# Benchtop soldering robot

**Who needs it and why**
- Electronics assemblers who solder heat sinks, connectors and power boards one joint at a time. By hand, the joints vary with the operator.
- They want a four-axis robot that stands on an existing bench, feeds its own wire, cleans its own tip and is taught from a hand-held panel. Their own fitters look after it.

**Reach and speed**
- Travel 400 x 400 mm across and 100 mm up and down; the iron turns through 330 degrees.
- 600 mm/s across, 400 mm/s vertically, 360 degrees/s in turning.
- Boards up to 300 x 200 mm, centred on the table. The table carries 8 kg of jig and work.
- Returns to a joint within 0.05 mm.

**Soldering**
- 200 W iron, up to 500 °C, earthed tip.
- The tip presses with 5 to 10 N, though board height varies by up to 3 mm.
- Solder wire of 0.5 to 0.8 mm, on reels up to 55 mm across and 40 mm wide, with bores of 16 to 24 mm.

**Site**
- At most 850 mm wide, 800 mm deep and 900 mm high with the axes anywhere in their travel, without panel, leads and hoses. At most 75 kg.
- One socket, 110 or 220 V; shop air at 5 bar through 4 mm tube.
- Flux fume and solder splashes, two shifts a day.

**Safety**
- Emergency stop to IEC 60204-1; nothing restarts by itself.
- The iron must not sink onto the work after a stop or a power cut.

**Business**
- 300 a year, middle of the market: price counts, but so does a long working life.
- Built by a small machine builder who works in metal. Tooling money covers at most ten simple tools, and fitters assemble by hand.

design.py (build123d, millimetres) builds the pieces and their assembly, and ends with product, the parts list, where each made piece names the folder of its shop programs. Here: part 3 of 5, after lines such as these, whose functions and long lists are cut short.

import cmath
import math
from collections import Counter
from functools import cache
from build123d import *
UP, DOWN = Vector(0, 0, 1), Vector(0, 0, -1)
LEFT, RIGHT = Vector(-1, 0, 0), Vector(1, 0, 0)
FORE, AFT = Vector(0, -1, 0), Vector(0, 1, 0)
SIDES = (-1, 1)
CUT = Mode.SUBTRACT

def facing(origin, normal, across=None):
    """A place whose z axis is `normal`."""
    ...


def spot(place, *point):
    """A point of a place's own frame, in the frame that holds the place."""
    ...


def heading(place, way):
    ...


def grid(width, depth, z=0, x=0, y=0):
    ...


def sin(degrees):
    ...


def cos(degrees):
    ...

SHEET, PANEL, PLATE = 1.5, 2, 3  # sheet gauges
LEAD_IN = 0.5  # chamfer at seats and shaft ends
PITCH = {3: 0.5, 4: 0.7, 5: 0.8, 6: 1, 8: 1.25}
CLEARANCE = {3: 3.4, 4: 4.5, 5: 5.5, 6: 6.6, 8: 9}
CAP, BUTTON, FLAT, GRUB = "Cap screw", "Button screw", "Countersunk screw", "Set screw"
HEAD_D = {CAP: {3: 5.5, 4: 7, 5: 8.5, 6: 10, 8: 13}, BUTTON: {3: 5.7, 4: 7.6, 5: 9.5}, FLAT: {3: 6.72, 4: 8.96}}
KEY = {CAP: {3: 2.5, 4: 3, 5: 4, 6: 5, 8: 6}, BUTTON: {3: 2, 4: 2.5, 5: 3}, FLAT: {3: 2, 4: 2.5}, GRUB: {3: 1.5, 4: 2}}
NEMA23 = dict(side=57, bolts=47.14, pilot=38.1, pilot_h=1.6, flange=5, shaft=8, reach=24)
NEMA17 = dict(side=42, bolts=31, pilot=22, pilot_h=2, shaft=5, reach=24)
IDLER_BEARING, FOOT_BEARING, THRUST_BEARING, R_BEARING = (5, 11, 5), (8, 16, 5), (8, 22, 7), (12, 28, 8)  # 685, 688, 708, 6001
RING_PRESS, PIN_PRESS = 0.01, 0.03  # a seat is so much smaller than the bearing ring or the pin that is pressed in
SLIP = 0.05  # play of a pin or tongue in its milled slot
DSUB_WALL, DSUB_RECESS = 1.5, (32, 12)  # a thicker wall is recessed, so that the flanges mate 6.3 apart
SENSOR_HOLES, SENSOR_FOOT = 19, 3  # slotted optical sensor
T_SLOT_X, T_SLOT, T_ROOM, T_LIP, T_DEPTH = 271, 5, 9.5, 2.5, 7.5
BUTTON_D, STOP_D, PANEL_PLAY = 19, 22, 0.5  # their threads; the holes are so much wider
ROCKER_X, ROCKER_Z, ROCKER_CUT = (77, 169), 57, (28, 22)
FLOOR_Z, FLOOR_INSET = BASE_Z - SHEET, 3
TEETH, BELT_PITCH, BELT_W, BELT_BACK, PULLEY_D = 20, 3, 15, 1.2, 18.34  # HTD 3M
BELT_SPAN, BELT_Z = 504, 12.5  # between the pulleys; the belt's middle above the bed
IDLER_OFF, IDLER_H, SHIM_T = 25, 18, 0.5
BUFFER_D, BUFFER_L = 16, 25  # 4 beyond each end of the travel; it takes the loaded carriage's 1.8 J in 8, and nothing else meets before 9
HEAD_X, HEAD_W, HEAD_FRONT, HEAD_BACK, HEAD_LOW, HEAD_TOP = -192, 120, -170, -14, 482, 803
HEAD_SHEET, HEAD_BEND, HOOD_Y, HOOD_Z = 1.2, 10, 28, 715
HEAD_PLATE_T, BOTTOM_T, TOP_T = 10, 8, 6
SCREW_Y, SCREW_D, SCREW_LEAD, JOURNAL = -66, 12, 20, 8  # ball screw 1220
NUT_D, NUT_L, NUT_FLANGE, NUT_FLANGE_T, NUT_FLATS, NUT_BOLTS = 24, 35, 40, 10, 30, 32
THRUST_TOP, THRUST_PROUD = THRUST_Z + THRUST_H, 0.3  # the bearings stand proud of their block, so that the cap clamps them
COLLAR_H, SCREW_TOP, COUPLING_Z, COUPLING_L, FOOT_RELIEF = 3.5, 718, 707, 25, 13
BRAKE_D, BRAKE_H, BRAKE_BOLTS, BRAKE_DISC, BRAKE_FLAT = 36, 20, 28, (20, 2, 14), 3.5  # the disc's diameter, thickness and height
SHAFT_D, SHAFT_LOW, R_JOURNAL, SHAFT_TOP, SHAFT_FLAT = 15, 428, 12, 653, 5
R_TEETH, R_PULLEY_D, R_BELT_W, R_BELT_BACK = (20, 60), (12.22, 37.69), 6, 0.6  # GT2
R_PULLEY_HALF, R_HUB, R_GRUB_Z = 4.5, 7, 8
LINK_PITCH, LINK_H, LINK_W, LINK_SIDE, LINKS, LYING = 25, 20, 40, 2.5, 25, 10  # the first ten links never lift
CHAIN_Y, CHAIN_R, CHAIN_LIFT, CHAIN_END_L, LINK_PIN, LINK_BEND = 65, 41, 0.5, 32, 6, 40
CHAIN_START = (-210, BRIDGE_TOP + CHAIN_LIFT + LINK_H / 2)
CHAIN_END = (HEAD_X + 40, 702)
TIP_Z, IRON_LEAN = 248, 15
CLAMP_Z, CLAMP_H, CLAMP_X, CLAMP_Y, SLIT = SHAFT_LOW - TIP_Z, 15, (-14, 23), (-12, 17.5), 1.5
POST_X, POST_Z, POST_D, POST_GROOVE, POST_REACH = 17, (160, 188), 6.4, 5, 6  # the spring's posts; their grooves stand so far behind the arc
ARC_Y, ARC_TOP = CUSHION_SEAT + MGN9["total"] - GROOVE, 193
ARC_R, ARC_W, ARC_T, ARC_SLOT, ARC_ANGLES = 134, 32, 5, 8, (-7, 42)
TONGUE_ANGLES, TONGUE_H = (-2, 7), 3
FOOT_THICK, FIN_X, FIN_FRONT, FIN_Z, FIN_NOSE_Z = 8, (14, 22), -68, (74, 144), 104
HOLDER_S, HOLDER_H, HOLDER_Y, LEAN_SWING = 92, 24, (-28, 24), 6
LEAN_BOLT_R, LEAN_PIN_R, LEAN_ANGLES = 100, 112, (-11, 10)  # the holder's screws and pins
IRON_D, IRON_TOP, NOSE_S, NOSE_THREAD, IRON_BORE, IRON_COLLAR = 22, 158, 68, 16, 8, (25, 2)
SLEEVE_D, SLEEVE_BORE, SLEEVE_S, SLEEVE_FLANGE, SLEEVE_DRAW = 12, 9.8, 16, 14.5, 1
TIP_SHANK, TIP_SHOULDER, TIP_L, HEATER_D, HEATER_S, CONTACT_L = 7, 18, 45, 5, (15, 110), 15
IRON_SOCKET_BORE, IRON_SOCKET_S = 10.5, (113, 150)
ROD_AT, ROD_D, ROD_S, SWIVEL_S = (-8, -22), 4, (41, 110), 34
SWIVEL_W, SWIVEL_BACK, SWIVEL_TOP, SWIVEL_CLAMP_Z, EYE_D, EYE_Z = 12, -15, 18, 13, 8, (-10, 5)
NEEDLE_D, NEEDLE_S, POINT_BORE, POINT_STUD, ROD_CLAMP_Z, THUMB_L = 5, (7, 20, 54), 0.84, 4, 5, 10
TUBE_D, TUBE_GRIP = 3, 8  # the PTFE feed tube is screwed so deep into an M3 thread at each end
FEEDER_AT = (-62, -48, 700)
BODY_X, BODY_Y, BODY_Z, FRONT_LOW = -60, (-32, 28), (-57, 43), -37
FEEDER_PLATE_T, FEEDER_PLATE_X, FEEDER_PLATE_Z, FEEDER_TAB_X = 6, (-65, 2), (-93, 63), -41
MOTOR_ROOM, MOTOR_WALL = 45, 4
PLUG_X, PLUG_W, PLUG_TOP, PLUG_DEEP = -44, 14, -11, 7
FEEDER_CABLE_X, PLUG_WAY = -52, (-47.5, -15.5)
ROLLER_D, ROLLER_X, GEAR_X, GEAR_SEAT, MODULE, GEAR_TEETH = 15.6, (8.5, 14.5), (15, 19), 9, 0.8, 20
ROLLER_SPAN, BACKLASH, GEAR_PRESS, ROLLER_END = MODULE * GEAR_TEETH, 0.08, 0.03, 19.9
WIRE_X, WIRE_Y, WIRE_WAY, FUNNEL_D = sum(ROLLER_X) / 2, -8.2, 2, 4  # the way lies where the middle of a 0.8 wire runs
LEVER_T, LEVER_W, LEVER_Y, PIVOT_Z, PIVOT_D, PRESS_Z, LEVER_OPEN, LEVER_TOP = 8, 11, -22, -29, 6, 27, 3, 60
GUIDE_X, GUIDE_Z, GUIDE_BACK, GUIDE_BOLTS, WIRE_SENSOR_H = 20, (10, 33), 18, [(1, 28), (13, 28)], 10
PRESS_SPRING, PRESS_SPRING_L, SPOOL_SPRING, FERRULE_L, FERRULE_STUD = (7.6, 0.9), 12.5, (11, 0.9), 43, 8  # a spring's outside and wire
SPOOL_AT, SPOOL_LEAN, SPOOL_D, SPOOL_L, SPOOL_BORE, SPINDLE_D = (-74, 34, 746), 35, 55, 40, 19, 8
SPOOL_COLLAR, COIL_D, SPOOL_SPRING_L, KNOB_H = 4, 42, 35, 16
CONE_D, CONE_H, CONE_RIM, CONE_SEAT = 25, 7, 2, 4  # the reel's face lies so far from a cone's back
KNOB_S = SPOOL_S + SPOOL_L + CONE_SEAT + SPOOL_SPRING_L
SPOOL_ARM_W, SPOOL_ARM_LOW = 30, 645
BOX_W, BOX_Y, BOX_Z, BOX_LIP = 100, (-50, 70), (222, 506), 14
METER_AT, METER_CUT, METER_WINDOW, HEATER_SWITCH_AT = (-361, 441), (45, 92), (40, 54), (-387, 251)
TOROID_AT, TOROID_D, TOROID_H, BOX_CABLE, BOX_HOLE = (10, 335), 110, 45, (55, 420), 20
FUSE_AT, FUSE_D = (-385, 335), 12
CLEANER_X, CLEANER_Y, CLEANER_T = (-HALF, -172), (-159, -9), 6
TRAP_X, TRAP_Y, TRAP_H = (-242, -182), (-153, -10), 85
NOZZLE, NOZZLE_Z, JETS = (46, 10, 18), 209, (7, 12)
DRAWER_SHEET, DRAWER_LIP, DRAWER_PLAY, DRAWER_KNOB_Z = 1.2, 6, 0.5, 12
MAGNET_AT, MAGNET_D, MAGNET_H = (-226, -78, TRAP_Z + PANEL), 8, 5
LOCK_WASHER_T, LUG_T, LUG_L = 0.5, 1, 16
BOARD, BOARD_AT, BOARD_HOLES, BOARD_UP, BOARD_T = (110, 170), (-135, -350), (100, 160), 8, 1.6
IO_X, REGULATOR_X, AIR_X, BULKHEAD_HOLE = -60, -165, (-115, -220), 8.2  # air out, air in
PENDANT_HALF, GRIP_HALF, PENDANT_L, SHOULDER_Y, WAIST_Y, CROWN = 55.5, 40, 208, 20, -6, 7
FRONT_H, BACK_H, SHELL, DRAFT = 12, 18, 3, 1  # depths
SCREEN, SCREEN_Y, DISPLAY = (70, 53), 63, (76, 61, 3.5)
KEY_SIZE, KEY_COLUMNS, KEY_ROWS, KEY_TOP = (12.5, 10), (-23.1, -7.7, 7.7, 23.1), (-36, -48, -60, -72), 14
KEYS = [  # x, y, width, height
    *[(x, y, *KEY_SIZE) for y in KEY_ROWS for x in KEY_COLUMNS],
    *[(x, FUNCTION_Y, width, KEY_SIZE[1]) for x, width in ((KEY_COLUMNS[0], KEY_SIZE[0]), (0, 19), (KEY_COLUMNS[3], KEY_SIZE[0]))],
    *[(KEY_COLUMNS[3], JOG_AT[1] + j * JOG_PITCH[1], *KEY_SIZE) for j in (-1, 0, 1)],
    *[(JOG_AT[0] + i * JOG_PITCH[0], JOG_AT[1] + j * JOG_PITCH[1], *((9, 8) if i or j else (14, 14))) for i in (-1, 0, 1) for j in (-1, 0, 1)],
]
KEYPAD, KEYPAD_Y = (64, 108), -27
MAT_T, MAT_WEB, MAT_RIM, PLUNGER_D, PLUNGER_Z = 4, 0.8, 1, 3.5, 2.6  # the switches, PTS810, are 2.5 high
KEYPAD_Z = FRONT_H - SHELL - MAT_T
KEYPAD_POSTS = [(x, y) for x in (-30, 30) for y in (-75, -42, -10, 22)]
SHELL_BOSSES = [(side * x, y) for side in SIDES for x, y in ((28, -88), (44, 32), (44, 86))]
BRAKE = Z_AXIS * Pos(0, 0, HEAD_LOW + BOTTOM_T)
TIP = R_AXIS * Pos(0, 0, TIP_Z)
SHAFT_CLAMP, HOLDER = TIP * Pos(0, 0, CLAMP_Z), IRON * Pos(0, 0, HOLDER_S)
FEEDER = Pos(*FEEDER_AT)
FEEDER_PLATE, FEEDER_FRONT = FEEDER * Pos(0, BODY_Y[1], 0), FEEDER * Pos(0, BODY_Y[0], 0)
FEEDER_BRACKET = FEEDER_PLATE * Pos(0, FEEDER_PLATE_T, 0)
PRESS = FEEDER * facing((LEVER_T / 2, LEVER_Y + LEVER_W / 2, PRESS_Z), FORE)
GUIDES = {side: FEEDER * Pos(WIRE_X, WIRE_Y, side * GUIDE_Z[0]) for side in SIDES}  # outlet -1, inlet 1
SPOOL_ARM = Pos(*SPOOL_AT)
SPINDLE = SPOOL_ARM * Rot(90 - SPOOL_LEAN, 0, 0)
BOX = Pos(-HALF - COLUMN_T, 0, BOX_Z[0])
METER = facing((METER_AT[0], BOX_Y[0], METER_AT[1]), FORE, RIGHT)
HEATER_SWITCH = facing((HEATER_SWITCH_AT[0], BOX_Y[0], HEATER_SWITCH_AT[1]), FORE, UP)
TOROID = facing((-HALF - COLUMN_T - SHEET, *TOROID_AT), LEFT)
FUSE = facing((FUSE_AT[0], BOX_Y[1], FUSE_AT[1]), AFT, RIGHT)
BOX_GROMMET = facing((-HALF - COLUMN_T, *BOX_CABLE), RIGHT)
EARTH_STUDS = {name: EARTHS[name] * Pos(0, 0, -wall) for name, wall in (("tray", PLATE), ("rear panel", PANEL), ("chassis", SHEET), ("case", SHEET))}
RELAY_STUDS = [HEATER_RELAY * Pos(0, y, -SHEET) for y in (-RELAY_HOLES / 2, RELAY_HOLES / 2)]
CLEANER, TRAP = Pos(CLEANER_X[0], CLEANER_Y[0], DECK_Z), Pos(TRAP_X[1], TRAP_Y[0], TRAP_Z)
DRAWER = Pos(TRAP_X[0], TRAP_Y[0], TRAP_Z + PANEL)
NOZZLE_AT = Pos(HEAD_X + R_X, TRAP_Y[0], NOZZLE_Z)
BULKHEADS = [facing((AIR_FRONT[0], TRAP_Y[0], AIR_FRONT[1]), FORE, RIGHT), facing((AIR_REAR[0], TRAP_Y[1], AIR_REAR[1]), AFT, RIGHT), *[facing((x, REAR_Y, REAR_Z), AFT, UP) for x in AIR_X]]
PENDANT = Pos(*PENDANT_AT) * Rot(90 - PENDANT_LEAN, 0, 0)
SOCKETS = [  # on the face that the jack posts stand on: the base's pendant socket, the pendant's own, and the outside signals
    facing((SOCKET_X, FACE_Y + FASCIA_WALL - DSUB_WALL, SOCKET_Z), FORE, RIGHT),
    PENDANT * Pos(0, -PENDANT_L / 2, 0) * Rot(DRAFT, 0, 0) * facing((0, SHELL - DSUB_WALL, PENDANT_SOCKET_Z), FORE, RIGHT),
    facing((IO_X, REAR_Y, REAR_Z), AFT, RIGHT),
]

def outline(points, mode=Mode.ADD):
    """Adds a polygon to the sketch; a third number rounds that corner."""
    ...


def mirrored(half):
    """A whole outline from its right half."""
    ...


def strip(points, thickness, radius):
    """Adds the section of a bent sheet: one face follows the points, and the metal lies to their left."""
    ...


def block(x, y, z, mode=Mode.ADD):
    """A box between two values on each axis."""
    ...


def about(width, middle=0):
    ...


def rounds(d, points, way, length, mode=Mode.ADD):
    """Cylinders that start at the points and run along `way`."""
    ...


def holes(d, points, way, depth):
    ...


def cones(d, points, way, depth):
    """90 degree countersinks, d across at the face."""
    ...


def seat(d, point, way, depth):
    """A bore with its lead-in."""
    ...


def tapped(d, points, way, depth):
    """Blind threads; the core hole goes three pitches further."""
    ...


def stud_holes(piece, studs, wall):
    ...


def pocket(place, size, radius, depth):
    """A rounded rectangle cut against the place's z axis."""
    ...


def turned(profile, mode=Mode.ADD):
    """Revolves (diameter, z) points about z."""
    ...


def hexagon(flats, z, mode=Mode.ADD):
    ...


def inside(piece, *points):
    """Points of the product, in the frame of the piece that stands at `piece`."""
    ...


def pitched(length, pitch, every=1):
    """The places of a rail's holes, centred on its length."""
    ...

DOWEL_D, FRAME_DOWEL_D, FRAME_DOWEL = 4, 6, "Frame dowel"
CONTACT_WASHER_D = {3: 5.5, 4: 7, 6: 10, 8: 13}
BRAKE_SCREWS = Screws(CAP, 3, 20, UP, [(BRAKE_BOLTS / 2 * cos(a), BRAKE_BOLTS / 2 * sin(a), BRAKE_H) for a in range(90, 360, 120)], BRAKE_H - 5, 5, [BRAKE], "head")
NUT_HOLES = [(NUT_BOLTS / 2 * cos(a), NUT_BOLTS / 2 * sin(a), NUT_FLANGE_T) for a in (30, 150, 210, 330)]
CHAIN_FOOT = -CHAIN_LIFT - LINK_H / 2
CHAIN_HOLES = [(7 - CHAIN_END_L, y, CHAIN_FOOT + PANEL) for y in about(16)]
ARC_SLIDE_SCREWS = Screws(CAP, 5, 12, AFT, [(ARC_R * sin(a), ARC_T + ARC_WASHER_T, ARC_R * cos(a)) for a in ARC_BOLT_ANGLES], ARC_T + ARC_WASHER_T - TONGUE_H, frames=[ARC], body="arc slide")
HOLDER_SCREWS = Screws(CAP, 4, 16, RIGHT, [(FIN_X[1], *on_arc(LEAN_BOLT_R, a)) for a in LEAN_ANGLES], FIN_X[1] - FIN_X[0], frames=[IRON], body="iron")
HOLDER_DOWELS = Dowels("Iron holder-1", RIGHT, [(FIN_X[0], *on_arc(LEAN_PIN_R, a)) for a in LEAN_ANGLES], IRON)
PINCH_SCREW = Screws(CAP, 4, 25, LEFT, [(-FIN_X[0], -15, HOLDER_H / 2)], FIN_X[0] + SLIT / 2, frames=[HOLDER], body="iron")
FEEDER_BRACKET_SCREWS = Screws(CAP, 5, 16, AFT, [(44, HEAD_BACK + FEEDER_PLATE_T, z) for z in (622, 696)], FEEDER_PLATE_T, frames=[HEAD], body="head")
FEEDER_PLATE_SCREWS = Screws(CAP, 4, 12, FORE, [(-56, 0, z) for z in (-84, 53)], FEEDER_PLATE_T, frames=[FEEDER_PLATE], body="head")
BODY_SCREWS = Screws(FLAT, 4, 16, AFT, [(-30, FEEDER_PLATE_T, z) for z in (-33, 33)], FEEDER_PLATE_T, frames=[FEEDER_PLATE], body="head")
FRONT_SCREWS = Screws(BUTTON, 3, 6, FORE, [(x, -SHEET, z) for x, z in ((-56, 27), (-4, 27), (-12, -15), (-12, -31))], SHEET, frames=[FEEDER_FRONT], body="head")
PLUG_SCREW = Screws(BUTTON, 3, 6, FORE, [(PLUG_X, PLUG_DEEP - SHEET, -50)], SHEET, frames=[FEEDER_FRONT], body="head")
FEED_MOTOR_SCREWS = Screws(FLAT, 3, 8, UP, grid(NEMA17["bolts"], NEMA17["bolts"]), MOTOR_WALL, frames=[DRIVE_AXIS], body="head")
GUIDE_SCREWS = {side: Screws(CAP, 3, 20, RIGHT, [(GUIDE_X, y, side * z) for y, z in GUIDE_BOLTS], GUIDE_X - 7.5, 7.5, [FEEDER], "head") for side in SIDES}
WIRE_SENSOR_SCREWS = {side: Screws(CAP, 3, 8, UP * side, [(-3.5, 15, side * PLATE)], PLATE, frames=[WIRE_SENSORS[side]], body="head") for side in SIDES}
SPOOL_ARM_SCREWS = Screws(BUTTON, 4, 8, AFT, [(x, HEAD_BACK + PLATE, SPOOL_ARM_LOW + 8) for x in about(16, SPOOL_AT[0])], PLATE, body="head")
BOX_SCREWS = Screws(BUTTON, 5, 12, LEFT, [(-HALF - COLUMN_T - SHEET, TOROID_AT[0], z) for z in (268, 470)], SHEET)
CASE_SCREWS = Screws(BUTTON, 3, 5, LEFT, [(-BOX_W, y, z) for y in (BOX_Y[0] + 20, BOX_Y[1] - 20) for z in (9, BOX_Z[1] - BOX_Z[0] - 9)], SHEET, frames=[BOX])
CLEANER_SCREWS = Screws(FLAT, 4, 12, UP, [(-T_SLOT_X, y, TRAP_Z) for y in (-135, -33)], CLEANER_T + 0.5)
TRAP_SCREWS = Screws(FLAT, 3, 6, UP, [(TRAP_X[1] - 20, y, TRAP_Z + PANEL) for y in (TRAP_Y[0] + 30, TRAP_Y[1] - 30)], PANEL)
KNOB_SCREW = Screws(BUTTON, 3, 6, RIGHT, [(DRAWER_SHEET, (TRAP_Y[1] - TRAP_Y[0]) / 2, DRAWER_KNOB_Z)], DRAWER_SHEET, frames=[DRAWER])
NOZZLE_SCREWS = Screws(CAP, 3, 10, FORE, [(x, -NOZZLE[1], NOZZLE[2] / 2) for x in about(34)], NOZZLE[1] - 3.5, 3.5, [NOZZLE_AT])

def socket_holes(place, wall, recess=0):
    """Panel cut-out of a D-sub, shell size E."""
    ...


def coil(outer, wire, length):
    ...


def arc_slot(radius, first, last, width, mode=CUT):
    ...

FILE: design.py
def make_arc_slide():
    """Its tongue fits the arc's slot. In its fin two fitted slots guide the holder's pins, so that the iron leans fore and aft about the tip, and two wider ones take its screws."""
    (low, top), sole = FIN_Z, ARC_R - 14
    with BuildPart() as slide:
        with BuildSketch(Plane.YZ.offset(FIN_X[0])):
            outline([(ARC_Y, top), (0, top, 10), (FIN_FRONT, FIN_NOSE_Z, 10), (FIN_FRONT, low, 10), (ARC_Y, low, 18)])
            for radius, width in ((LEAN_BOLT_R, CLEARANCE[4]), (LEAN_PIN_R, DOWEL_D + SLIP)):
                for angle in LEAN_ANGLES:
                    arc_slot(radius, *about(2 * LEAN_SWING, angle - IRON_LEAN), width)
        extrude(amount=FIN_X[1] - FIN_X[0])
        block((CLAMP_X[0], FIN_X[0]), (ARC_Y - FOOT_THICK, ARC_Y), (sole, top))
        with BuildSketch(Plane.XZ.offset(-ARC_Y)):
            arc_slot(ARC_R, *TONGUE_ANGLES, ARC_SLOT - SLIP, Mode.ADD)
        extrude(amount=TONGUE_H, dir=AFT)
        ARC_SLIDE_SCREWS.tap(TIP, through=TONGUE_H + FOOT_THICK)
    return slide.part


def make_iron_holder():
    """A slit clamp for the iron; it also takes the needle's rod."""
    half = FIN_X[0]
    with BuildPart() as holder:
        with BuildSketch():
            outline(mirrored([(half, HOLDER_Y[0], 3), (half, HOLDER_Y[1], 2)]))
        extrude(amount=HOLDER_H)
        seat(IRON_D, (0, 0, HOLDER_H), DOWN, HOLDER_H)
        block(about(SLIT), (HOLDER_Y[0], 0), (0, HOLDER_H), CUT)
        holes(ROD_D + 0.1, [(*ROD_AT, 0)], UP, HOLDER_H)
        holes(3, [(*ROD_AT, ROD_CLAMP_Z)], LEFT, half + ROD_AT[0])
        PINCH_SCREW.clear(HOLDER)
        PINCH_SCREW.tap(HOLDER, through=half - SLIT / 2)
        HOLDER_SCREWS.tap(HOLDER)
        HOLDER_DOWELS.ream(HOLDER, -1)
    return holder.part


def make_iron_body():
    """The iron's handle, with an M16 x 1 nose, a collar that stops on the holder, and an M12 thread for the strain relief, which shuts the socket in."""
    length, nose, neck = IRON_TOP - NOSE_S, 8, 11
    (collar, thick), stop, floor = IRON_COLLAR, HOLDER_S + HOLDER_H - NOSE_S, IRON_SOCKET_S[0] - NOSE_S
    with BuildPart() as body:
        turned([(IRON_BORE, 0), (NOSE_THREAD - 1.6, 0), (NOSE_THREAD, 0.8), (NOSE_THREAD, nose), (NOSE_THREAD - 1.6, nose), (NOSE_THREAD - 1.6, neck), (IRON_D - 2, neck), (IRON_D, neck + 1),
                (IRON_D, stop), (collar, stop), (collar, stop + thick), (IRON_D, stop + thick), (IRON_D, length - 2), (IRON_D - 4, length),
                (12, length), (12, length - 10), (IRON_SOCKET_BORE, length - 10), (IRON_SOCKET_BORE, floor), (IRON_BORE, floor - 0.45)])
    return body.part


def make_iron_sleeve():
    """Its flange stays clear of the handle, so that the nut draws its lip against the cartridge's tip and the cartridge onto the handle's nose."""
    length, lip = NOSE_S - SLEEVE_DRAW - SLEEVE_S, TIP_SHOULDER - SLEEVE_S
    with BuildPart() as sleeve:
        turned([(TIP_SHANK + 0.2, 0), (SLEEVE_D - 2.4, 0), (SLEEVE_D, 1.2), (SLEEVE_D, length - 2), (SLEEVE_FLANGE, length - 2), (SLEEVE_FLANGE, length), (SLEEVE_BORE, length), (SLEEVE_BORE, lip), (TIP_SHANK + 0.2, lip)])
    return sleeve.part


def make_sleeve_nut():
    """Knurled, M16 x 1."""
    outer, high, lip = 22, 14, 3
    with BuildPart() as nut:
        turned([(SLEEVE_D + 0.2, 0), (outer - 3, 0), (outer, 1.5), (outer, high - 1), (outer - 2, high), (NOSE_THREAD, high), (NOSE_THREAD, lip + 1.8), (NOSE_THREAD - 1, lip + 1.8), (NOSE_THREAD - 1, lip), (SLEEVE_D + 0.2, lip)])
    return nut.part


def make_needle_rod():
    length, c = ROD_S[1] - ROD_S[0], LEAD_IN
    with BuildPart() as rod:
        turned([(0, 0), (ROD_D - 2 * c, 0), (ROD_D, c), (ROD_D, length - c), (ROD_D - 2 * c, length), (0, length)])
    return rod.part


def make_needle_swivel():
    """Slides and turns on the rod. The needle lies on its face, at any angle to the iron, and is drawn against it by the eye."""
    face, half = -NEEDLE_D / 2, SWIVEL_W / 2
    with BuildPart() as swivel:
        with BuildSketch(Plane.YZ.offset(SWIVEL_BACK)):
            outline(mirrored([(half, -half, 5), (half, SWIVEL_TOP, 1)]))
        extrude(amount=face - SWIVEL_BACK)
        holes(EYE_D, [(face, 0, 0)], LEFT, face - EYE_Z[0] + 1)
        holes(CLEARANCE[3], [(face, 0, 0)], LEFT, face - SWIVEL_BACK)
        holes(ROD_D + 0.1, [(ROD_AT[0], 0, SWIVEL_TOP)], DOWN, SWIVEL_S + SWIVEL_TOP - ROD_S[0] + 1)
        holes(3, [(SWIVEL_BACK, 0, SWIVEL_CLAMP_Z)], RIGHT, ROD_AT[0] - SWIVEL_BACK)
    return swivel.part


def make_needle_eye():
    """Turns in the swivel; one thumb screw clamps both the needle's reach and its angle."""
    (first, last), run, c, play = EYE_Z, EYE_D - 0.1, LEAD_IN, 0.1
    with BuildPart() as eye:
        turned([(0, first), (run - 2 * c, first), (run, first + c), (run, last - c), (run - 2 * c, last), (0, last)])
        holes(3, [(0, 0, first)], UP, -first)
        holes(NEEDLE_D + play, [(-EYE_D / 2, 0, -play / 2)], RIGHT, EYE_D)
    return eye.part


def make_needle():
    """Leads the wire from the feed tube, which is screwed into its top, to the point, which is screwed into its foot."""
    top, core = NEEDLE_S[2] - NEEDLE_S[1], TUBE_D - PITCH[TUBE_D]
    floor, roof = top - TUBE_GRIP, POINT_STUD + 1
    with BuildPart() as needle:
        turned([(TUBE_D, 0), (NEEDLE_D, 0), (NEEDLE_D, top), (TUBE_D, top), (TUBE_D, floor), (core, floor), (core, roof), (TUBE_D, roof)])
    return needle.part


# ================================================================ feeder
def make_feeder_bracket():
    """Joins the feeder to the back of the head"""
    (low, top), left, right = FEEDER_PLATE_Z, HEAD_X + 34 - FEEDER_AT[0], FEEDER_TAB_X - 3
    step = HOOD_Z - 8 - FEEDER_AT[2]
    with BuildPart() as bracket:
        with BuildSketch(Plane.XZ):
            outline([(left, low, 3), (right, low, 3), (right, top, 3), (FEEDER_PLATE_X[0], top, 3), (FEEDER_PLATE_X[0], step, 4), (left, step, 3)])
        extrude(amount=FEEDER_PLATE_T, dir=AFT)
        holes(8, [(FEEDER_CABLE_X, 0, 0)], AFT, FEEDER_PLATE_T)
        FEEDER_BRACKET_SCREWS.clear(FEEDER_BRACKET)
        FEEDER_PLATE_SCREWS.tap(FEEDER_BRACKET, through=FEEDER_PLATE_T)
    return bracket.part


def make_feeder_plate():
    (left, right), (low, top) = FEEDER_PLATE_X, FEEDER_PLATE_Z
    with BuildPart() as plate:
        with BuildSketch(Plane.XZ):
            outline([(left, low, 2), (right, low, 2), (right, BODY_Z[1], 2), (FEEDER_TAB_X, BODY_Z[1], 4), (FEEDER_TAB_X, top, 2), (left, top, 2)])
        extrude(amount=FEEDER_PLATE_T, dir=AFT)
        holes(12, [(FEEDER_CABLE_X, 0, 0)], AFT, FEEDER_PLATE_T)
        FEEDER_PLATE_SCREWS.clear(FEEDER_PLATE)
        BODY_SCREWS.clear(FEEDER_PLATE)
        SPOOL_ARM_SCREWS.tap(FEEDER_PLATE, through=FEEDER_PLATE_T)
    return plate.part


def make_feeder_body():
    """The motor goes in from the left; rollers, lever and guides lie on the right face."""
    front, back = BODY_Y
    with BuildPart() as body:
        with BuildSketch(Plane.YZ):
            outline([(front, BODY_Z[0], 4), (back, BODY_Z[0]), (back, BODY_Z[1]), (front, BODY_Z[1])])
        extrude(amount=BODY_X)
        pocket(facing((BODY_X, 0, 0), LEFT, AFT), (MOTOR_ROOM, MOTOR_ROOM), 8.5, -BODY_X - MOTOR_WALL)
        with BuildSketch(Plane.XZ.offset(-front)):
            outline([(x + PLUG_X, *rest) for x, *rest in mirrored([(PLUG_W / 2, BODY_Z[0]), (PLUG_W / 2, PLUG_TOP, 3.5)])])
        extrude(amount=PLUG_DEEP, dir=AFT, mode=CUT)
        holes(NEMA17["pilot"], [(0, 0, 0)], LEFT, MOTOR_WALL)
        holes(8, [(FEEDER_CABLE_X, back, 0)], FORE, back - MOTOR_ROOM / 2)
        holes(6, [(PLUG_WAY[0], front + PLUG_DEEP, PLUG_WAY[1])], AFT, 6)
        tapped(4, [(0, LEVER_Y, PIVOT_Z)], LEFT, 7.5)
        FEED_MOTOR_SCREWS.clear(FEEDER)
        for screws in (BODY_SCREWS, FRONT_SCREWS, PLUG_SCREW, *GUIDE_SCREWS.values()):
            screws.tap(FEEDER)
    return body.part


def make_feeder_front():
    left, right = about(PLUG_W, PLUG_X)
    with BuildPart() as cover:
        with BuildSketch(Plane.XZ):
            outline([(BODY_X, FRONT_LOW), (left, FRONT_LOW), (left, PLUG_TOP, 1), (right, PLUG_TOP, 1), (right, FRONT_LOW), (0, FRONT_LOW), (0, BODY_Z[1], 1), (BODY_X, BODY_Z[1], 1)])
        extrude(amount=SHEET, dir=FORE)
        FRONT_SCREWS.clear(FEEDER_FRONT)
    return cover.part


def roller(start, hub, end):
    """A knurled feed roller; its gear is pressed onto a second knurl.

    On wire of 0.5 to 0.8 the gears stand 16.1 to 16.4 apart, at a contact ratio of 1.4 to 1.1; a pair 0.4 smaller does the same for 1.0 and 1.2.
    """
    seat_d, c = GEAR_SEAT + GEAR_PRESS, 0.3
    root = [(hub, ROLLER_X[0] - LEAD_IN), (hub + 2 * LEAD_IN, ROLLER_X[0])] if ROLLER_X[0] - start > 1 else [(hub, ROLLER_X[0])]
    turned([(NEMA17["shaft"], start), (hub, start), *root, (ROLLER_D, ROLLER_X[0]), (ROLLER_D, ROLLER_X[1]), (12, ROLLER_X[1]), (12, GEAR_X[0]),
            (seat_d, GEAR_X[0]), (seat_d, end - c), (seat_d - 2 * c, end), (NEMA17["shaft"], end)])


def make_drive_roller():
    with BuildPart() as wheel:
        roller(1, 12, ROLLER_END)
        holes(3, [(6, 0, LEVER_T / 2 + 0.5)], LEFT, 6)
    return wheel.part


def make_pinch_roller():
    with BuildPart() as wheel:
        roller(LEVER_T, 9, ROLLER_END)
    return wheel.part


def make_feed_gear():
    """Module 0.8, 20 teeth, 20 degrees; the pair drives both rollers"""
    pitch = MODULE * GEAR_TEETH / 2
    base, tip, root = pitch * cos(20), pitch + MODULE, pitch - 1.25 * MODULE

    def half_tooth(radius):
        involute = lambda r: math.degrees(math.tan(a := math.acos(min(base / r, 1))) - a)
        return 90 / GEAR_TEETH - math.degrees(BACKLASH / 2 / pitch) + involute(pitch) - involute(radius)

    flank = [root, *[base + (tip - base) * k / 4 for k in range(5)]]
    tooth = [(r, -half_tooth(r)) for r in flank] + [(r, half_tooth(r)) for r in reversed(flank)]
    with BuildPart() as gear:
        with BuildSketch():
            outline([(r * cos(a + 360 * k / GEAR_TEETH), r * sin(a + 360 * k / GEAR_TEETH)) for k in range(GEAR_TEETH) for r, a in tooth])
            Circle(GEAR_SEAT / 2, mode=CUT)
        extrude(amount=GEAR_X[1] - GEAR_X[0])
    return gear.part


def make_pinch_lever():
    """Its top is a tab that stands 17 above the wire sensor; a finger behind it opens the rollers with 10 to 15 N."""
    half, axle, press, top = LEVER_W / 2, (-ROLLER_SPAN - LEVER_Y, -PIVOT_Z), PRESS_Z - PIVOT_Z, LEVER_TOP - PIVOT_Z
    with BuildPart() as lever:
        with BuildSketch(Plane.YZ):
            outline([(-half, -half, 5), (half, -half, 5), (half, axle[1] - 9, 4), (axle[0] + half, axle[1] - 4, 4), (axle[0] + half, axle[1] + 4, 4), (half, axle[1] + 9, 4), (half, top, 2), (-half, top, 5)])
        extrude(amount=LEVER_T)
        holes(PIVOT_D, [(0, 0, 0)], RIGHT, LEVER_T)
        holes(4, [(0, *axle)], RIGHT, LEVER_T)
        holes(5, [(LEVER_T / 2, -half, press)], AFT, LEVER_W)
    return lever.part


def make_lever_pivot():
    """A knurled shoulder screw; without it the lever comes off for cleaning."""
    run, shoulder = PIVOT_D - 0.04, LEVER_T + 0.1
    with BuildPart() as pivot:
        turned([(0, -6), (3.2, -6), (4, -5.6), (4, -1.3), (3, -1.3), (3, 0), (run, 0), (run, shoulder), (8, shoulder), (8, shoulder + 3), (5, shoulder + 4.5), (5, 22), (8, 23.5), (8, 29), (0, 29)])
    return pivot.part


def make_pressure_screw():
    """Sets the spring's force; its shoulder limits how far the lever opens."""
    stop, under = LEVER_W + LEVER_OPEN, LEVER_W + PRESS_SPRING_L
    with BuildPart() as screw:
        turned([(0, -6), (3.2, -6), (4, -5.6), (4, stop), (5.6, stop), (5.6, under), (14, under), (14, under + 5), (12, under + 6), (0, under + 6)])
    return screw.part


def make_pressure_spring():
    return coil(*PRESS_SPRING, PRESS_SPRING_L)


def wire_guide(side, front):
    """A block with the wire's way, above or below the rollers; it reaches over the gears, 1.2 from their teeth, and keeps a finger out of their nip.

    The wire comes from above, and meets a funnel at each step of its way.
    """
    at, length = GUIDES[side], GUIDE_Z[1] - GUIDE_Z[0]
    block((-WIRE_X, GUIDE_X - WIRE_X), (front - WIRE_Y, GUIDE_BACK - WIRE_Y), (0, side * length))
    holes(WIRE_WAY, [(0, 0, 0)], UP * side, length)
    cones(FUNNEL_D, [(0, 0, max(0, side * length))], DOWN, (FUNNEL_D - WIRE_WAY) / 2)
    GUIDE_SCREWS[side].clear(at)
    WIRE_SENSOR_SCREWS[side].tap(at)


def make_inlet_guide():
    """Its front is the lever's stop: empty, the rollers stand 0.4 apart, so that they pinch wire from 0.5 up."""
    with BuildPart() as guide:
        wire_guide(1, LEVER_Y + LEVER_W / 2)
        tapped(4, inside(GUIDES[1], PRESS.position), AFT, 9)
    return guide.part


def make_outlet_guide():
    with BuildPart() as guide:
        wire_guide(-1, WIRE_Y - 5)
    return guide.part


def make_ferrule():
    """Screws into the jam sensor; the feed tube, its mouth flared, is screwed into its end."""
    core, floor = TUBE_D - PITCH[TUBE_D], FERRULE_L - TUBE_GRIP
    with BuildPart() as ferrule:
        turned([(2, -FERRULE_STUD), (5, -FERRULE_STUD), (6, 0.5 - FERRULE_STUD), (6, -1.6), (4.6, -1.6), (4.6, 0), (12, 0), (12, 12), (10, 13), (10, 32), (6, FERRULE_L),
                (TUBE_D, FERRULE_L), (TUBE_D, floor), (core, floor), (core, 14), (2, 14)])
    return ferrule.part


def make_spool_arm():
    """Leans the spindle forward over the feeder"""
    back = HEAD_BACK - SPOOL_AT[1]
    knee = back * cos(SPOOL_LEAN) / sin(SPOOL_LEAN)
    with BuildPart() as arm:
        with BuildSketch(Plane.YZ):
            strip([(14 * sin(SPOOL_LEAN), 14 * cos(SPOOL_LEAN)), (back, knee), (back, SPOOL_ARM_LOW - SPOOL_AT[2])], PLATE, PLATE)
        extrude(amount=SPOOL_ARM_W / 2, both=True)
        holes(CLEARANCE[6], [(0, 0, 0)], heading(SPINDLE, DOWN), PLATE)
        SPOOL_ARM_SCREWS.clear(SPOOL_ARM)
    return arm.part


def make_spool_spindle():
    """The knob is tightened against its upper shoulder, so that the spool's drag can't turn it."""
    top = KNOB_S + KNOB_H
    with BuildPart() as spindle:
        turned([(0, -11), (5, -11), (6, -10.5), (6, -2), (4.6, -2), (4.6, 0), (16, 0), (16, SPOOL_COLLAR), (SPINDLE_D, SPOOL_COLLAR), (SPINDLE_D, KNOB_S),
                (4.6, KNOB_S), (4.6, KNOB_S + 2), (6, KNOB_S + 2), (6, top - 0.5), (5, top), (0, top)])
    return spindle.part


def make_brake_washer():
    """Two of these cones centre a reel of bore 16 to 24 and turn with it; the spring presses them on the spindle's collar, so that the reel doesn't overrun."""
    with BuildPart() as washer:
        turned([(SPINDLE_D + 0.2, 0), (CONE_D, 0), (CONE_D, CONE_RIM), (CONE_D - 2 * (CONE_H - CONE_RIM), CONE_H), (SPINDLE_D + 0.2, CONE_H)])
    return washer.part


def make_spool_spring():
    return coil(*SPOOL_SPRING, SPOOL_SPRING_L)


def make_spool_knob():
    """Knurled, M6."""
    with BuildPart() as knob:
        turned([(6, 0), (14, 0), (16, 1), (16, KNOB_H - 2), (12, KNOB_H), (6, KNOB_H)])
    return knob.part


# ================================================================ temperature controller and tip cleaner
def make_controller_chassis():
    """Right wall, top and bottom of the controller, with a lip at each end for the case."""
    high, left = BOX_Z[1] - BOX_Z[0], SHEET - BOX_W
    with BuildPart() as chassis:
        with BuildSketch(Plane.XZ.offset(-BOX_Y[0] - SHEET - 0.2)):
            strip([(left, BOX_LIP), (left, 0), (0, 0), (0, high), (left, high), (left, high - BOX_LIP)], SHEET, SHEET)
        extrude(amount=BOX_Y[1] - BOX_Y[0] - 2 * SHEET - 0.4, dir=AFT)
        for y in BOX_Y:  # the lips keep clear of the case's bends
            block((left, left + 2 * SHEET), about(8, y), (0, high), CUT)
        holes(BOX_HOLE, inside(BOX, BOX_GROMMET.position), LEFT, SHEET)
        holes(CLEARANCE[6], inside(BOX, TOROID.position), RIGHT, SHEET)
        BOX_SCREWS.clear(BOX)
        stud_holes(BOX, RELAY_STUDS, SHEET)
        stud_holes(BOX, [EARTH_STUDS["chassis"]], SHEET)
        CASE_SCREWS.clinch(BOX, SHEET)
    return chassis.part


def make_controller_case():
    """Front, left wall and back."""
    (front, back), own = BOX_Y, BOX.inverse()
    with BuildPart() as case:
        with BuildSketch():
            strip([(0, back), (-BOX_W, back), (-BOX_W, front), (0, front)], SHEET, SHEET)
        extrude(amount=BOX_Z[1] - BOX_Z[0])
        pocket(own * METER, METER_CUT, 0, SHEET)
        pocket(own * HEATER_SWITCH, ROCKER_CUT, 2.2, SHEET)
        with BuildSketch(Plane.XZ.offset(-back)):
            with Locations((-BOX_W / 2, 50), (-BOX_W / 2, 235)):
                with GridLocations(0, 8, 1, 6):
                    SlotOverall(60, 3)
        extrude(amount=SHEET, dir=FORE, mode=CUT)
        holes(FUSE_D + PANEL_PLAY, inside(BOX, FUSE.position), FORE, SHEET)
        stud_holes(BOX, [EARTH_STUDS["case"]], SHEET)
        CASE_SCREWS.clear(BOX)
    return case.part


def make_cleaner_plate():
    with BuildPart() as plate:
        with BuildSketch():
            RectangleRounded(CLEANER_X[1] - CLEANER_X[0], CLEANER_Y[1] - CLEANER_Y[0], 2, align=Align.MIN)
        extrude(amount=CLEANER_T)
        holes(MAGNET_D + 0.1, inside(CLEANER, MAGNET_AT), DOWN, PANEL + CLEANER_T)
        CLEANER_SCREWS.clear(CLEANER)
        TRAP_SCREWS.tap(CLEANER, through=CLEANER_T)
    return plate.part

def make_cleaner_box():
    """Front, right wall and back of the dross trap, with its floor folded under; the drawer closes its left side."""
    width, length, bend = TRAP_X[1] - TRAP_X[0] - DRAWER_SHEET - 0.3, TRAP_Y[1] - TRAP_Y[0], 2 * PANEL
    with BuildPart() as box:
        with BuildSketch(Plane.XY.offset(bend + 1)):
            strip([(-width, 0), (0, 0), (0, length), (-width, length)], PANEL, PANEL)
        extrude(amount=TRAP_H - bend - 1)
        with BuildSketch(Plane.XZ.offset(-bend - 1)):
            strip([(-width, 0), (0, 0), (0, bend + 2)], PANEL, PANEL)
        extrude(amount=length - 2 * bend - 2, dir=AFT)
        holes(12, inside(TRAP, spot(NOZZLE_AT, 0, 0, sum(JETS) / 2)), AFT, PANEL)
        holes(BULKHEAD_HOLE, inside(TRAP, BULKHEADS[0].position), AFT, PANEL)
        holes(BULKHEAD_HOLE, inside(TRAP, BULKHEADS[1].position), FORE, PANEL)
        holes(MAGNET_D + 1, inside(TRAP, MAGNET_AT), DOWN, PANEL)
        TRAP_SCREWS.clear(TRAP)
        NOZZLE_SCREWS.clinch(TRAP, PANEL)
    return box.part


def make_dross_drawer():
    """A pan that covers the box's floor, with a lip all round; it runs between the box's walls, a magnet holds it, and it pulls out to the left."""
    sheet, length, inset = DRAWER_SHEET, TRAP_Y[1] - TRAP_Y[0], PANEL + DRAWER_PLAY
    width, (front, back), relief = TRAP_X[1] - TRAP_X[0] - inset, (inset, length - inset), 2 * sheet + 0.2
    with BuildPart() as drawer:
        with BuildSketch(Plane.XZ.offset(-front - relief)):
            strip([(0, DRAWER_LIP), (0, 0), (width, 0), (width, DRAWER_LIP)], sheet, sheet)
        extrude(amount=back - front - 2 * relief, dir=AFT)
        with BuildSketch(Plane.YZ.offset(relief)):
            strip([(front, DRAWER_LIP), (front, 0), (back, 0), (back, DRAWER_LIP)], sheet, sheet)
        extrude(amount=width - 2 * relief)
        for y in ((front, front + sheet), (back - sheet, back)):  # above their bends the lips reach into the corners
            block((sheet + 0.2, width - sheet - 0.2), y, (relief, DRAWER_LIP))
        block((width - sheet, width), (front, back), (relief, DRAWER_LIP))
        block((0, sheet), (0, length), (relief, TRAP_H - PANEL))
        KNOB_SCREW.clear(DRAWER)
    return drawer.part


def make_air_nozzle():
    """One jet blows the tip clean, and one below it is a curtain that keeps the dross in."""
    width, depth, high = NOZZLE
    with BuildPart() as nozzle:
        block(about(width), (-depth, 0), (0, high))
        tapped(5, [(0, -depth / 2, 0)], UP, 5)
        holes(4.2, [(0, -depth / 2, 0)], UP, JETS[1] + 2)
        holes(1.5, [(0, 0, z) for z in JETS], FORE, depth / 2)
        NOZZLE_SCREWS.clear(NOZZLE_AT)
    return nozzle.part


# ================================================================ boards and pendant
def make_motion_board():
    """Five channels of step and direction, the sensors' inputs, contactor, brake, valve and pendant line"""
    with BuildPart() as board:
        with BuildSketch():
            Rectangle(*BOARD)
        extrude(amount=BOARD_T)
        holes(3.2, grid(*BOARD_HOLES), UP, BOARD_T)
    return board.part


def make_pendant_board():
    with BuildPart() as board:
        with BuildSketch():
            Rectangle(*KEYPAD)
        extrude(amount=BOARD_T)
    return board.part


def pendant_body(inset, depth, rounding):
    """One half of the pendant's shape, `inset` inside its skin: a wide head over a narrow grip, with crowned ends."""
    end, head, grip = PENDANT_L / 2 - inset, PENDANT_HALF - inset, GRIP_HALF - inset
    with BuildPart() as body:
        with BuildSketch() as plan:
            with BuildLine():
                Polyline((18, -end), (grip, CROWN / 2 - end), (grip, WAIST_Y + inset / 4), (head, SHOULDER_Y + inset / 4), (head, end - CROWN))
                ThreePointArc((head, end - CROWN), (0, end), (-head, end - CROWN))
                Polyline((-head, end - CROWN), (-head, SHOULDER_Y + inset / 4), (-grip, WAIST_Y + inset / 4), (-grip, CROWN / 2 - end), (-18, -end), (18, -end))
            make_face()
            fillet([v for v in plan.vertices() if abs(v.Y) < 50], 30)
            fillet([v for v in plan.vertices() if abs(v.Y) > 80 and abs(v.X) > 20], 10 - inset)
            fillet([v for v in plan.vertices() if abs(v.X) == 18], 20)
        extrude(amount=abs(depth), taper=DRAFT)
        fillet(body.faces().sort_by(Axis.Z)[-1].edges(), rounding - inset)
    return body.part if depth > 0 else body.part.mirror(Plane.XY)


def pendant_hollow(side):
    """The room inside the front (1) or back (-1) shell."""
    return pendant_body(SHELL, FRONT_H - SHELL, 8) if side > 0 else pendant_body(SHELL, SHELL - BACK_H, 5)


def bosses(d, points, way, length, mode=Mode.ADD):
    """Moulded posts or wells, d across at the root."""
    with Locations(*[facing(point, way) for point in points]):
        Cone(d / 2, d / 2 - length * sin(DRAFT), length, align=(Align.CENTER, Align.CENTER, Align.MIN), mode=mode)


def key_shapes(grow):
    for width, height in sorted({key[2:] for key in KEYS}):
        with Locations(*[key[:2] for key in KEYS if key[2:] == (width, height)]):
            RectangleRounded(width + 2 * grow, height + 2 * grow, 2 + grow)


def make_pendant_front():
    """With the screen's window and a hole for each key."""
    ceiling = FRONT_H - SHELL
    with BuildPart() as shell:
        add(pendant_body(0, FRONT_H, 8))
        add(pendant_hollow(1), mode=CUT)
        bosses(6, [(x, y, ceiling + 1) for x, y in SHELL_BOSSES], DOWN, ceiling + 1)
        bosses(2.45, [(x, y, 0) for x, y in SHELL_BOSSES], UP, ceiling, CUT)
        with BuildSketch(Plane.XY.offset(ceiling + 1)):  # ribs that locate the board
            with Locations((0, KEYPAD_Y)):
                with GridLocations(KEYPAD[0] + 2, KEYPAD[1] - 50, 2, 2):
                    Rectangle(1.8, 10)
                with GridLocations(0, KEYPAD[1] + 2, 1, 2):
                    Rectangle(30, 1.8)
        extrude(amount=KEYPAD_Z - BOARD_T - ceiling - 0.6, taper=DRAFT)
        pocket(Pos(0, SCREEN_Y, FRONT_H), SCREEN, 1.5, SHELL)
        with BuildSketch(Plane.XY.offset(ceiling)):
            key_shapes(0.3)
        extrude(amount=SHELL, mode=CUT)
    return shell.part


def make_pendant_back():
    """Its posts carry the key board"""
    floor = SHELL - BACK_H
    with BuildPart() as shell:
        add(pendant_body(0, -BACK_H, 5))
        add(pendant_hollow(-1), mode=CUT)
        bosses(10, [(x, y, floor) for x, y in SHELL_BOSSES], UP, -floor)
        bosses(3.4, [(x, y, floor) for x, y in KEYPAD_POSTS], UP, KEYPAD_Z - BOARD_T - floor)
        fillet([edge for face in shell.faces().filter_by(Plane.XY) if abs(face.center().Z - floor) < 0.01 for wire in face.inner_wires() for edge in wire.edges()], 0.8)
        holes(3.3, [(x, y, 0) for x, y in SHELL_BOSSES], DOWN, BACK_H)
        bosses(6.8, [(x, y, -BACK_H) for x, y in SHELL_BOSSES], UP, -floor, CUT)
        socket_holes(PENDANT.inverse() * SOCKETS[1], DSUB_WALL, SHELL - DSUB_WALL)
    return shell.part


def make_keymat():
    """Thirty-one keys hang in a thin web, whose rim alone stands on the board; under each key a plunger ends 0.1 above its switch."""
    with BuildPart() as mat:
        with BuildSketch():
            with Locations((0, KEYPAD_Y)):
                RectangleRounded(*KEYPAD, 2)
        extrude(amount=MAT_T)
        pocket(facing((0, KEYPAD_Y, 0), DOWN, RIGHT), [size - 2 * MAT_RIM for size in KEYPAD], 2 - MAT_RIM, MAT_T - MAT_WEB)
        with BuildSketch(Plane.XY.offset(MAT_T)):
            key_shapes(0)
        extrude(amount=KEY_TOP - KEYPAD_Z - MAT_T)
        rounds(PLUNGER_D, [(x, y, PLUNGER_Z) for x, y, *_ in KEYS], UP, MAT_T - PLUNGER_Z)
    return mat.part


# ================================================================ bought: fasteners
@cache
def screw(kind, d, length):
    head, key = HEAD_D.get(kind, {}).get(d), KEY[kind][d]
    shank = [(0, -length), (d - PITCH[d], -length), (d, PITCH[d] / 2 - length)]
    with BuildPart() as fastener:
        if kind == CAP:
            top = d
            turned([*shank, (d, 0), (head, 0), (head, 0.9 * d), (head - 0.2 * d, top), (0, top)])
        elif kind == BUTTON:
            top = 0.55 * d
            turned([*shank, (d, 0), (head, 0), (head, 0.1 * d), (0.8 * head, 0.38 * d), (0.55 * head, top), (0, top)])
        elif kind == FLAT:
            top = 0
            turned([*shank, (d, (d - head) / 2), (head, top), (0, top)])
        else:
            top = 0
            turned([*shank, (d, top), (0, top)])
        hexagon(key, (top - 0.45 * d, top), CUT)
    return fastener.part


@cache
def nut(d, flats, high):
    with BuildPart() as hexnut:
        hexagon(flats, (0, high))
        holes(d, [(0, 0, 0)], UP, high)
    return hexnut.part


@cache
def lock_nut(d, flats, high):
    """With a nylon ring on top."""
    with BuildPart() as hexnut:
        add(nut(d, flats, high))
        turned([(d, high), (flats - 0.5, high), (flats - 1.6, high + 1.8), (d, high + 1.8)])
    return hexnut.part


def bearing_nut(d, side, high):
    """A square locknut, whose own screw presses a pad on the thread."""
    with BuildPart() as square:
        with BuildSketch():
            RectangleRounded(side, side, 2)
            Circle(d / 2, mode=CUT)
        extrude(amount=high)
    return square.part


@cache
def lathed(*profile):
    """A bought part that is round all over."""
    with BuildPart() as part:
        turned(profile)
    return part.part


def dowel(d, length):
    return lathed((0, 0), (0.8 * d, 0), (d, d / 10), (d, length - d / 10), (0.8 * d, length), (0, length))


def spring_post(reach, stud):
    """Its groove lies `reach` from its foot."""
    return lathed((0, -stud), (4, -stud), (4, 0), (POST_D, 0), (POST_D, reach - 1.9), (POST_GROOVE, reach - 1.2), (POST_GROOVE, reach + 1.2), (POST_D, reach + 1.9), (POST_D, reach + 4), (0, reach + 4))


def contact_washer(d):
    return ring(d + 0.3, CONTACT_WASHER_D[d], LOCK_WASHER_T)


def ring(bore, outer, high):
    return lathed((bore, 0), (outer, 0), (outer, high), (bore, high))


def inner_ring(bore, outer, width):
    return ring(bore, bore + 0.32 * (outer - bore), width)


def outer_ring(bore, outer, width):
    return ring(bore + 0.32 * (outer - bore) + 0.2, outer, width)


@cache
def spacer(flats, high, stud=6):
    """A hexagon pillar, M3 inside and M3 below."""
    with BuildPart() as pillar:
        hexagon(flats, (0, high))
        rounds(3, [(0, 0, 0)], DOWN, stud)
        holes(3, [(0, 0, high)], DOWN, min(high - 1, 6))
    return pillar.part


def t_nut():
    with BuildPart() as slider:
        block(about(T_ROOM - 0.5), about(16), (T_LIP - T_DEPTH + 0.5, 0))
        block(about(T_SLOT - 0.2), about(16), (0, T_LIP - 0.5))
        holes(4, [(0, 0, T_LIP)], DOWN, T_DEPTH)
    return slider.part


def foot():
    return lathed((0, -FLOOR_Z), (36, -FLOOR_Z), (40, 2 - FLOOR_Z), (40, -16), (30, 0), (8, 0), (8, 14), (0, 14))


def buffer():
    return lathed((0, -8), (4, -8), (4, 0), (BUFFER_D, 0), (BUFFER_D, BUFFER_L - 1), (BUFFER_D - 2, BUFFER_L), (0, BUFFER_L))


def thumb_screw():
    return lathed((0, -THUMB_L), (3, -THUMB_L), (3, 0), (5, 0), (5, 2), (8, 2), (8, 5.5), (7, 6), (0, 6))


def shoulder_screw():
    run, shoulder = NEMA17["shaft"] - 0.04, GEAR_X[1] + 1 - LEVER_T
    return lathed((0, -7), (4, -7), (4, 0), (run, 0), (run, shoulder), (9, shoulder), (9, shoulder + 4), (0, shoulder + 4))


# ================================================================ bought: motors, guides and drives
ARMATURE_GAP, END_BELL = 0.1, 8


@cache
def stator(side, length):
    """A stepper's case; its face lies at z = 0."""
    size = NEMA23 if side == NEMA23["side"] else NEMA17
    bolts = grid(size["bolts"], size["bolts"])
    with BuildPart() as case:
        with BuildSketch() as section:
            Rectangle(side, side)
            if size is NEMA23:
                fillet(section.vertices(), 5)
            else:
                chamfer(section.vertices(), 4)
        extrude(amount=-length)
        rounds(size["pilot"], [(0, 0, 0)], UP, size["pilot_h"])
        if size is NEMA23:
            for x, y, _ in bolts:
                block(about(10, x), about(10, y), (-length, -size["flange"]), CUT)
        holes(5 if size is NEMA23 else 3, bolts, DOWN, 5)
        holes(size["shaft"] + ARMATURE_GAP, [(0, 0, size["pilot_h"])], DOWN, length - 2)
        holes(side / 2 + ARMATURE_GAP, [(0, 0, -END_BELL)], DOWN, length - 2 * END_BELL)
    return case.part


@cache
def rotor(side, length):
    size = NEMA23 if side == NEMA23["side"] else NEMA17
    d, reach, play = size["shaft"], size["reach"], ARMATURE_GAP / 2
    with BuildPart() as shaft:
        turned([(0, 5 - length), (d, 5 - length), (d, END_BELL + play - length), (side / 2, END_BELL + play - length), (side / 2, -END_BELL - play), (d, -END_BELL - play), (d, reach), (0, reach)])
        block((d / 2 - 0.5, d), about(d), (3, reach), CUT)
    return shaft.part


def rail_section(size, grow=0):
    half, high = size["width"] / 2 + grow, size["high"]
    return mirrored([(half, 0), (half, high - 4.2), (half - 1.2, high - 3), (half, high - 1.8), (half, high + grow)])


def guide_rail(size, length):
    with BuildPart() as rail:
        with BuildSketch(Plane.XZ):
            outline(rail_section(size))
        extrude(amount=length / 2, both=True)
        places = [(0, y, size["high"]) for y in pitched(length, size["pitch"])]
        holes(size["hole"], places, DOWN, size["high"])
        holes(size["bore"], places, DOWN, size["sink"])
    return rail.part


def block_threads(size, along):
    return sorted(set(grid(size["across"], along, size["total"])))


def guide_block(size, length, d, along):
    with BuildPart() as runner:
        with BuildSketch(Plane.XZ):
            outline(mirrored([(size["block"] / 2, size["gap"]), (size["block"] / 2, size["total"])]))
            outline(rail_section(size, 0.04), CUT)
        extrude(amount=length / 2, both=True)
        holes(d, block_threads(size, along), DOWN, size["thread"])
    return runner.part


def toothed(d, teeth, groove, width, flange):
    """A timing pulley's rim between two flanges, about z = 0."""
    with Locations((0, 0, -width / 2)):
        Cylinder(d / 2, width, align=(Align.CENTER, Align.CENTER, Align.MIN))
    holes(groove, [((d - groove / 4) / 2 * cos(360 * k / teeth), (d - groove / 4) / 2 * sin(360 * k / teeth), -width / 2) for k in range(teeth)], UP, width)
    for side in SIDES:
        rounds(flange, [(0, 0, side * width / 2)], UP * side, 1)


def belt_pulley():
    with BuildPart() as pulley:
        toothed(PULLEY_D, TEETH, 1.9, IDLER_H - 2, 24)
        rounds(18, [(0, 0, -IDLER_H / 2)], DOWN, 7)
        holes(NEMA23["shaft"], [(0, 0, IDLER_H / 2)], DOWN, IDLER_H + 7)
        holes(4, [(0, 0, -BELT_Z)], RIGHT, 9)
    return pulley.part


def belt_idler():
    with BuildPart() as idler:
        toothed(PULLEY_D, TEETH, 1.9, IDLER_H - 2, 24)
        holes(IDLER_BEARING[1] - 2, [(0, 0, IDLER_H / 2)], DOWN, IDLER_H)
        for side in SIDES:
            holes(IDLER_BEARING[1] - RING_PRESS, [(0, 0, side * IDLER_H / 2)], DOWN * side, IDLER_BEARING[2])
    return idler.part


def r_pulley(k):
    """The motor's (0) has its hub below, the shaft's (1) above."""
    side, hub, bore = SIDES[k], (16, 24)[k], (NEMA17["shaft"], R_JOURNAL)[k]
    with BuildPart() as pulley:
        toothed(R_PULLEY_D[k], R_TEETH[k], 1.1, R_BELT_W + 1, round(R_PULLEY_D[k]) + 4)
        rounds(hub, [(0, 0, side * R_PULLEY_HALF)], UP * side, R_HUB)
        holes(bore, [(0, 0, -side * R_PULLEY_HALF)], UP * side, 2 * R_PULLEY_HALF + R_HUB)
        holes(3 + k, [(0, 0, side * R_GRUB_Z)], (RIGHT, FORE)[k], hub / 2)
    return pulley.part


def belt(first, second, span, back, width):
    """A closed belt round two wheels, the second `span` along y; its teeth are left undrawn."""
    slant = math.degrees(math.asin((first - second) / 2 / span))
    with BuildPart() as band:
        with BuildSketch():
            for grow, mode in ((back, Mode.ADD), (0, CUT)):
                a, b = first / 2 + grow, second / 2 + grow
                start, end = (a * cos(slant), a * sin(slant)), (b * cos(slant), span + b * sin(slant))
                with BuildLine():
                    ThreePointArc((-start[0], start[1]), (0, -a), start)
                    Line(start, end)
                    ThreePointArc(end, (0, span + b), (-end[0], end[1]))
                    Line((-end[0], end[1]), (-start[0], start[1]))
                make_face(mode=mode)
        extrude(amount=width / 2, both=True)
    return band.part


def ball_screw():
    """Its lower journal floats in the foot bearing and, by its flat, in the brake's hub."""
    low, shoulder = HEAD_LOW + BOTTOM_T, THRUST_TOP - 2 * THRUST_BEARING[2]
    end, neck = low - FOOT_BEARING[2], low + BRAKE_H + 1
    with BuildPart() as spindle:
        turned([(0, end), (JOURNAL - 2 * LEAD_IN, end), (JOURNAL, end + LEAD_IN), (JOURNAL, neck), (SCREW_D, neck + 2), (SCREW_D, shoulder), (JOURNAL, shoulder),
                (JOURNAL, COUPLING_Z - 1), (6, COUPLING_Z - 1), (6, SCREW_TOP), (0, SCREW_TOP)])
        block(about(6), (-3, -2.5), (COUPLING_Z, SCREW_TOP), CUT)
        block(about(JOURNAL), (-JOURNAL, -BRAKE_FLAT), (end, neck), CUT)
    return spindle.part


def brake_rotor(grow=0):
    """The outside of the brake's hub and friction disc."""
    (disc, thick, z), hub = BRAKE_DISC, 13 + 2 * grow
    low, top = about(thick + 2 * grow, z)
    return [(hub, low), (disc + 2 * grow, low), (disc + 2 * grow, top), (hub, top)]


def brake_body():
    """Its springs clamp the disc whenever its coil has no current: 0.3 N m, against the 0.1 that slide and payload ask."""
    room = brake_rotor(0.1)
    with BuildPart() as body:
        turned([(BRAKE_D, BRAKE_H), (BRAKE_D, 0), (room[0][0], 0), *room, (room[0][0], BRAKE_H)])
        BRAKE_SCREWS.clear(BRAKE)
    return body.part


def brake_hub():
    rim, bore, (low, top) = brake_rotor(), JOURNAL + SLIP, (1, BRAKE_H - 1)
    with BuildPart() as hub:
        turned([(bore, top), (bore, low), (rim[0][0], low), *rim, (rim[0][0], top)])
        block(about(5), (-bore / 2, -BRAKE_FLAT - SLIP / 2), (low, top))
    return hub.part


def ball_nut():
    with BuildPart() as body:
        with BuildSketch():
            Circle(NUT_FLANGE / 2)
            Rectangle(NUT_FLANGE, NUT_FLATS, mode=Mode.INTERSECT)
        extrude(amount=NUT_FLANGE_T)
        rounds(NUT_D, [(0, 0, 0)], DOWN, NUT_L - NUT_FLANGE_T)
        holes(SCREW_D + 0.1, [(0, 0, NUT_FLANGE_T)], DOWN, NUT_L)
        holes(CLEARANCE[4], NUT_HOLES, DOWN, NUT_FLANGE_T)
    return body.part


def coupling():
    with BuildPart() as hub:
        turned([(6, 0), (20, 0), (20, 9), (17, 9), (17, 16), (20, 16), (20, COUPLING_L), (NEMA23["shaft"], COUPLING_L), (NEMA23["shaft"], 12), (6, 12)])
        holes(4, [(0, 0, z) for z in (5, COUPLING_L - 5)], FORE, 10)
    return hub.part


def chain_cheeks(pin, reach, outer):
    """A pair of side plates, round about the pin at x = pin: the outer ones have its hole, the inner ones the pin."""
    face = LINK_W / 2 - (0 if outer else LINK_SIDE + 0.2)
    for side in SIDES:
        block((pin, reach), (side * face, side * (face - LINK_SIDE)), about(LINK_H))
        rounds(LINK_H, [(pin, side * face, 0)], FORE * side, LINK_SIDE)
        if outer:
            holes(LINK_PIN + 0.2, [(pin, side * face, 0)], FORE * side, LINK_SIDE)
        else:
            rounds(LINK_PIN, [(pin, side * face, 0)], AFT * side, LINK_SIDE)


def chain_link():
    free, room = LINK_H / 2 + 0.5, LINK_W - 2 * LINK_SIDE - 0.4
    with BuildPart() as link:
        chain_cheeks(0, LINK_PITCH - free, True)
        chain_cheeks(LINK_PITCH, free, False)
        for side in SIDES:
            block((free, LINK_PITCH - free), (side * room / 2, side * LINK_W / 2), about(LINK_H))
            block((free, LINK_PITCH - 6), about(room), (side * LINK_H / 2, side * (LINK_H / 2 - LINK_SIDE)))
    return link.part


def chain_bracket(outer):
    with BuildPart() as bracket:
        chain_cheeks(0, -CHAIN_END_L, outer)
        block((-CHAIN_END_L, -LINK_H / 2 - 2), about(LINK_W), (CHAIN_FOOT, CHAIN_FOOT + PANEL))
        holes(CLEARANCE[3], CHAIN_HOLES, DOWN, PANEL)
    return bracket.part


def chain_pins(x):
    """The chain's pins as x + iz, with the head x along: it lies on the bridge, turns at its least radius, and runs straight to the head."""
    start, end = complex(*CHAIN_START), complex(*CHAIN_END) + x

    def walk(lying):
        centre = start + complex(lying, CHAIN_R)
        turn = cmath.phase(end - centre) - math.acos(CHAIN_R / abs(end - centre)) + math.pi / 2

        def path(s):
            angle = min(max((s - lying) / CHAIN_R, 0), turn)
            return centre + cmath.rect(1, angle) * complex(s - lying - angle * CHAIN_R, -CHAIN_R)

        s, pins = LYING * LINK_PITCH, [path(k * LINK_PITCH) for k in range(LYING + 1)]
        while len(pins) <= LINKS:
            for _ in range(6):
                s += LINK_PITCH - abs(path(s) - pins[-1])
            pins.append(path(s))
        return pins

    lying = (LINKS * LINK_PITCH - math.pi * CHAIN_R + (end - start).real) / 2
    for _ in range(8):
        lying += (end - walk(lying)[-1]).real / 2
    return walk(lying)


def link_angles(x):
    pins = chain_pins(x)
    return [(math.degrees(cmath.phase(b - a)) + 90) % 360 - 90 for a, b in zip(pins, pins[1:])]


# ================================================================ bought: electrics and air
@cache
def slot_sensor():
    with BuildPart() as sensor:
        block(about(SENSOR_HOLES + 7), about(8), (0, SENSOR_FOOT))
        block(about(7), (-4, 14), (0, 12))
        block(about(7), (4, 14), (3.5, 8.5), CUT)
        holes(3.2, [(x, 0, 0) for x in about(SENSOR_HOLES)], UP, SENSOR_FOOT)
    return sensor.part


def flat_sensor():
    """Inductive; the flag passes 1 above its nose, and has room to run on."""
    with BuildPart() as sensor:
        block(about(SENSOR_HOLES + 7), about(8), (0, SENSOR_FOOT))
        block(about(7), (-4, 14), (0, 6))
        holes(3.2, [(x, 0, 0) for x in about(SENSOR_HOLES)], UP, SENSOR_FOOT)
    return sensor.part
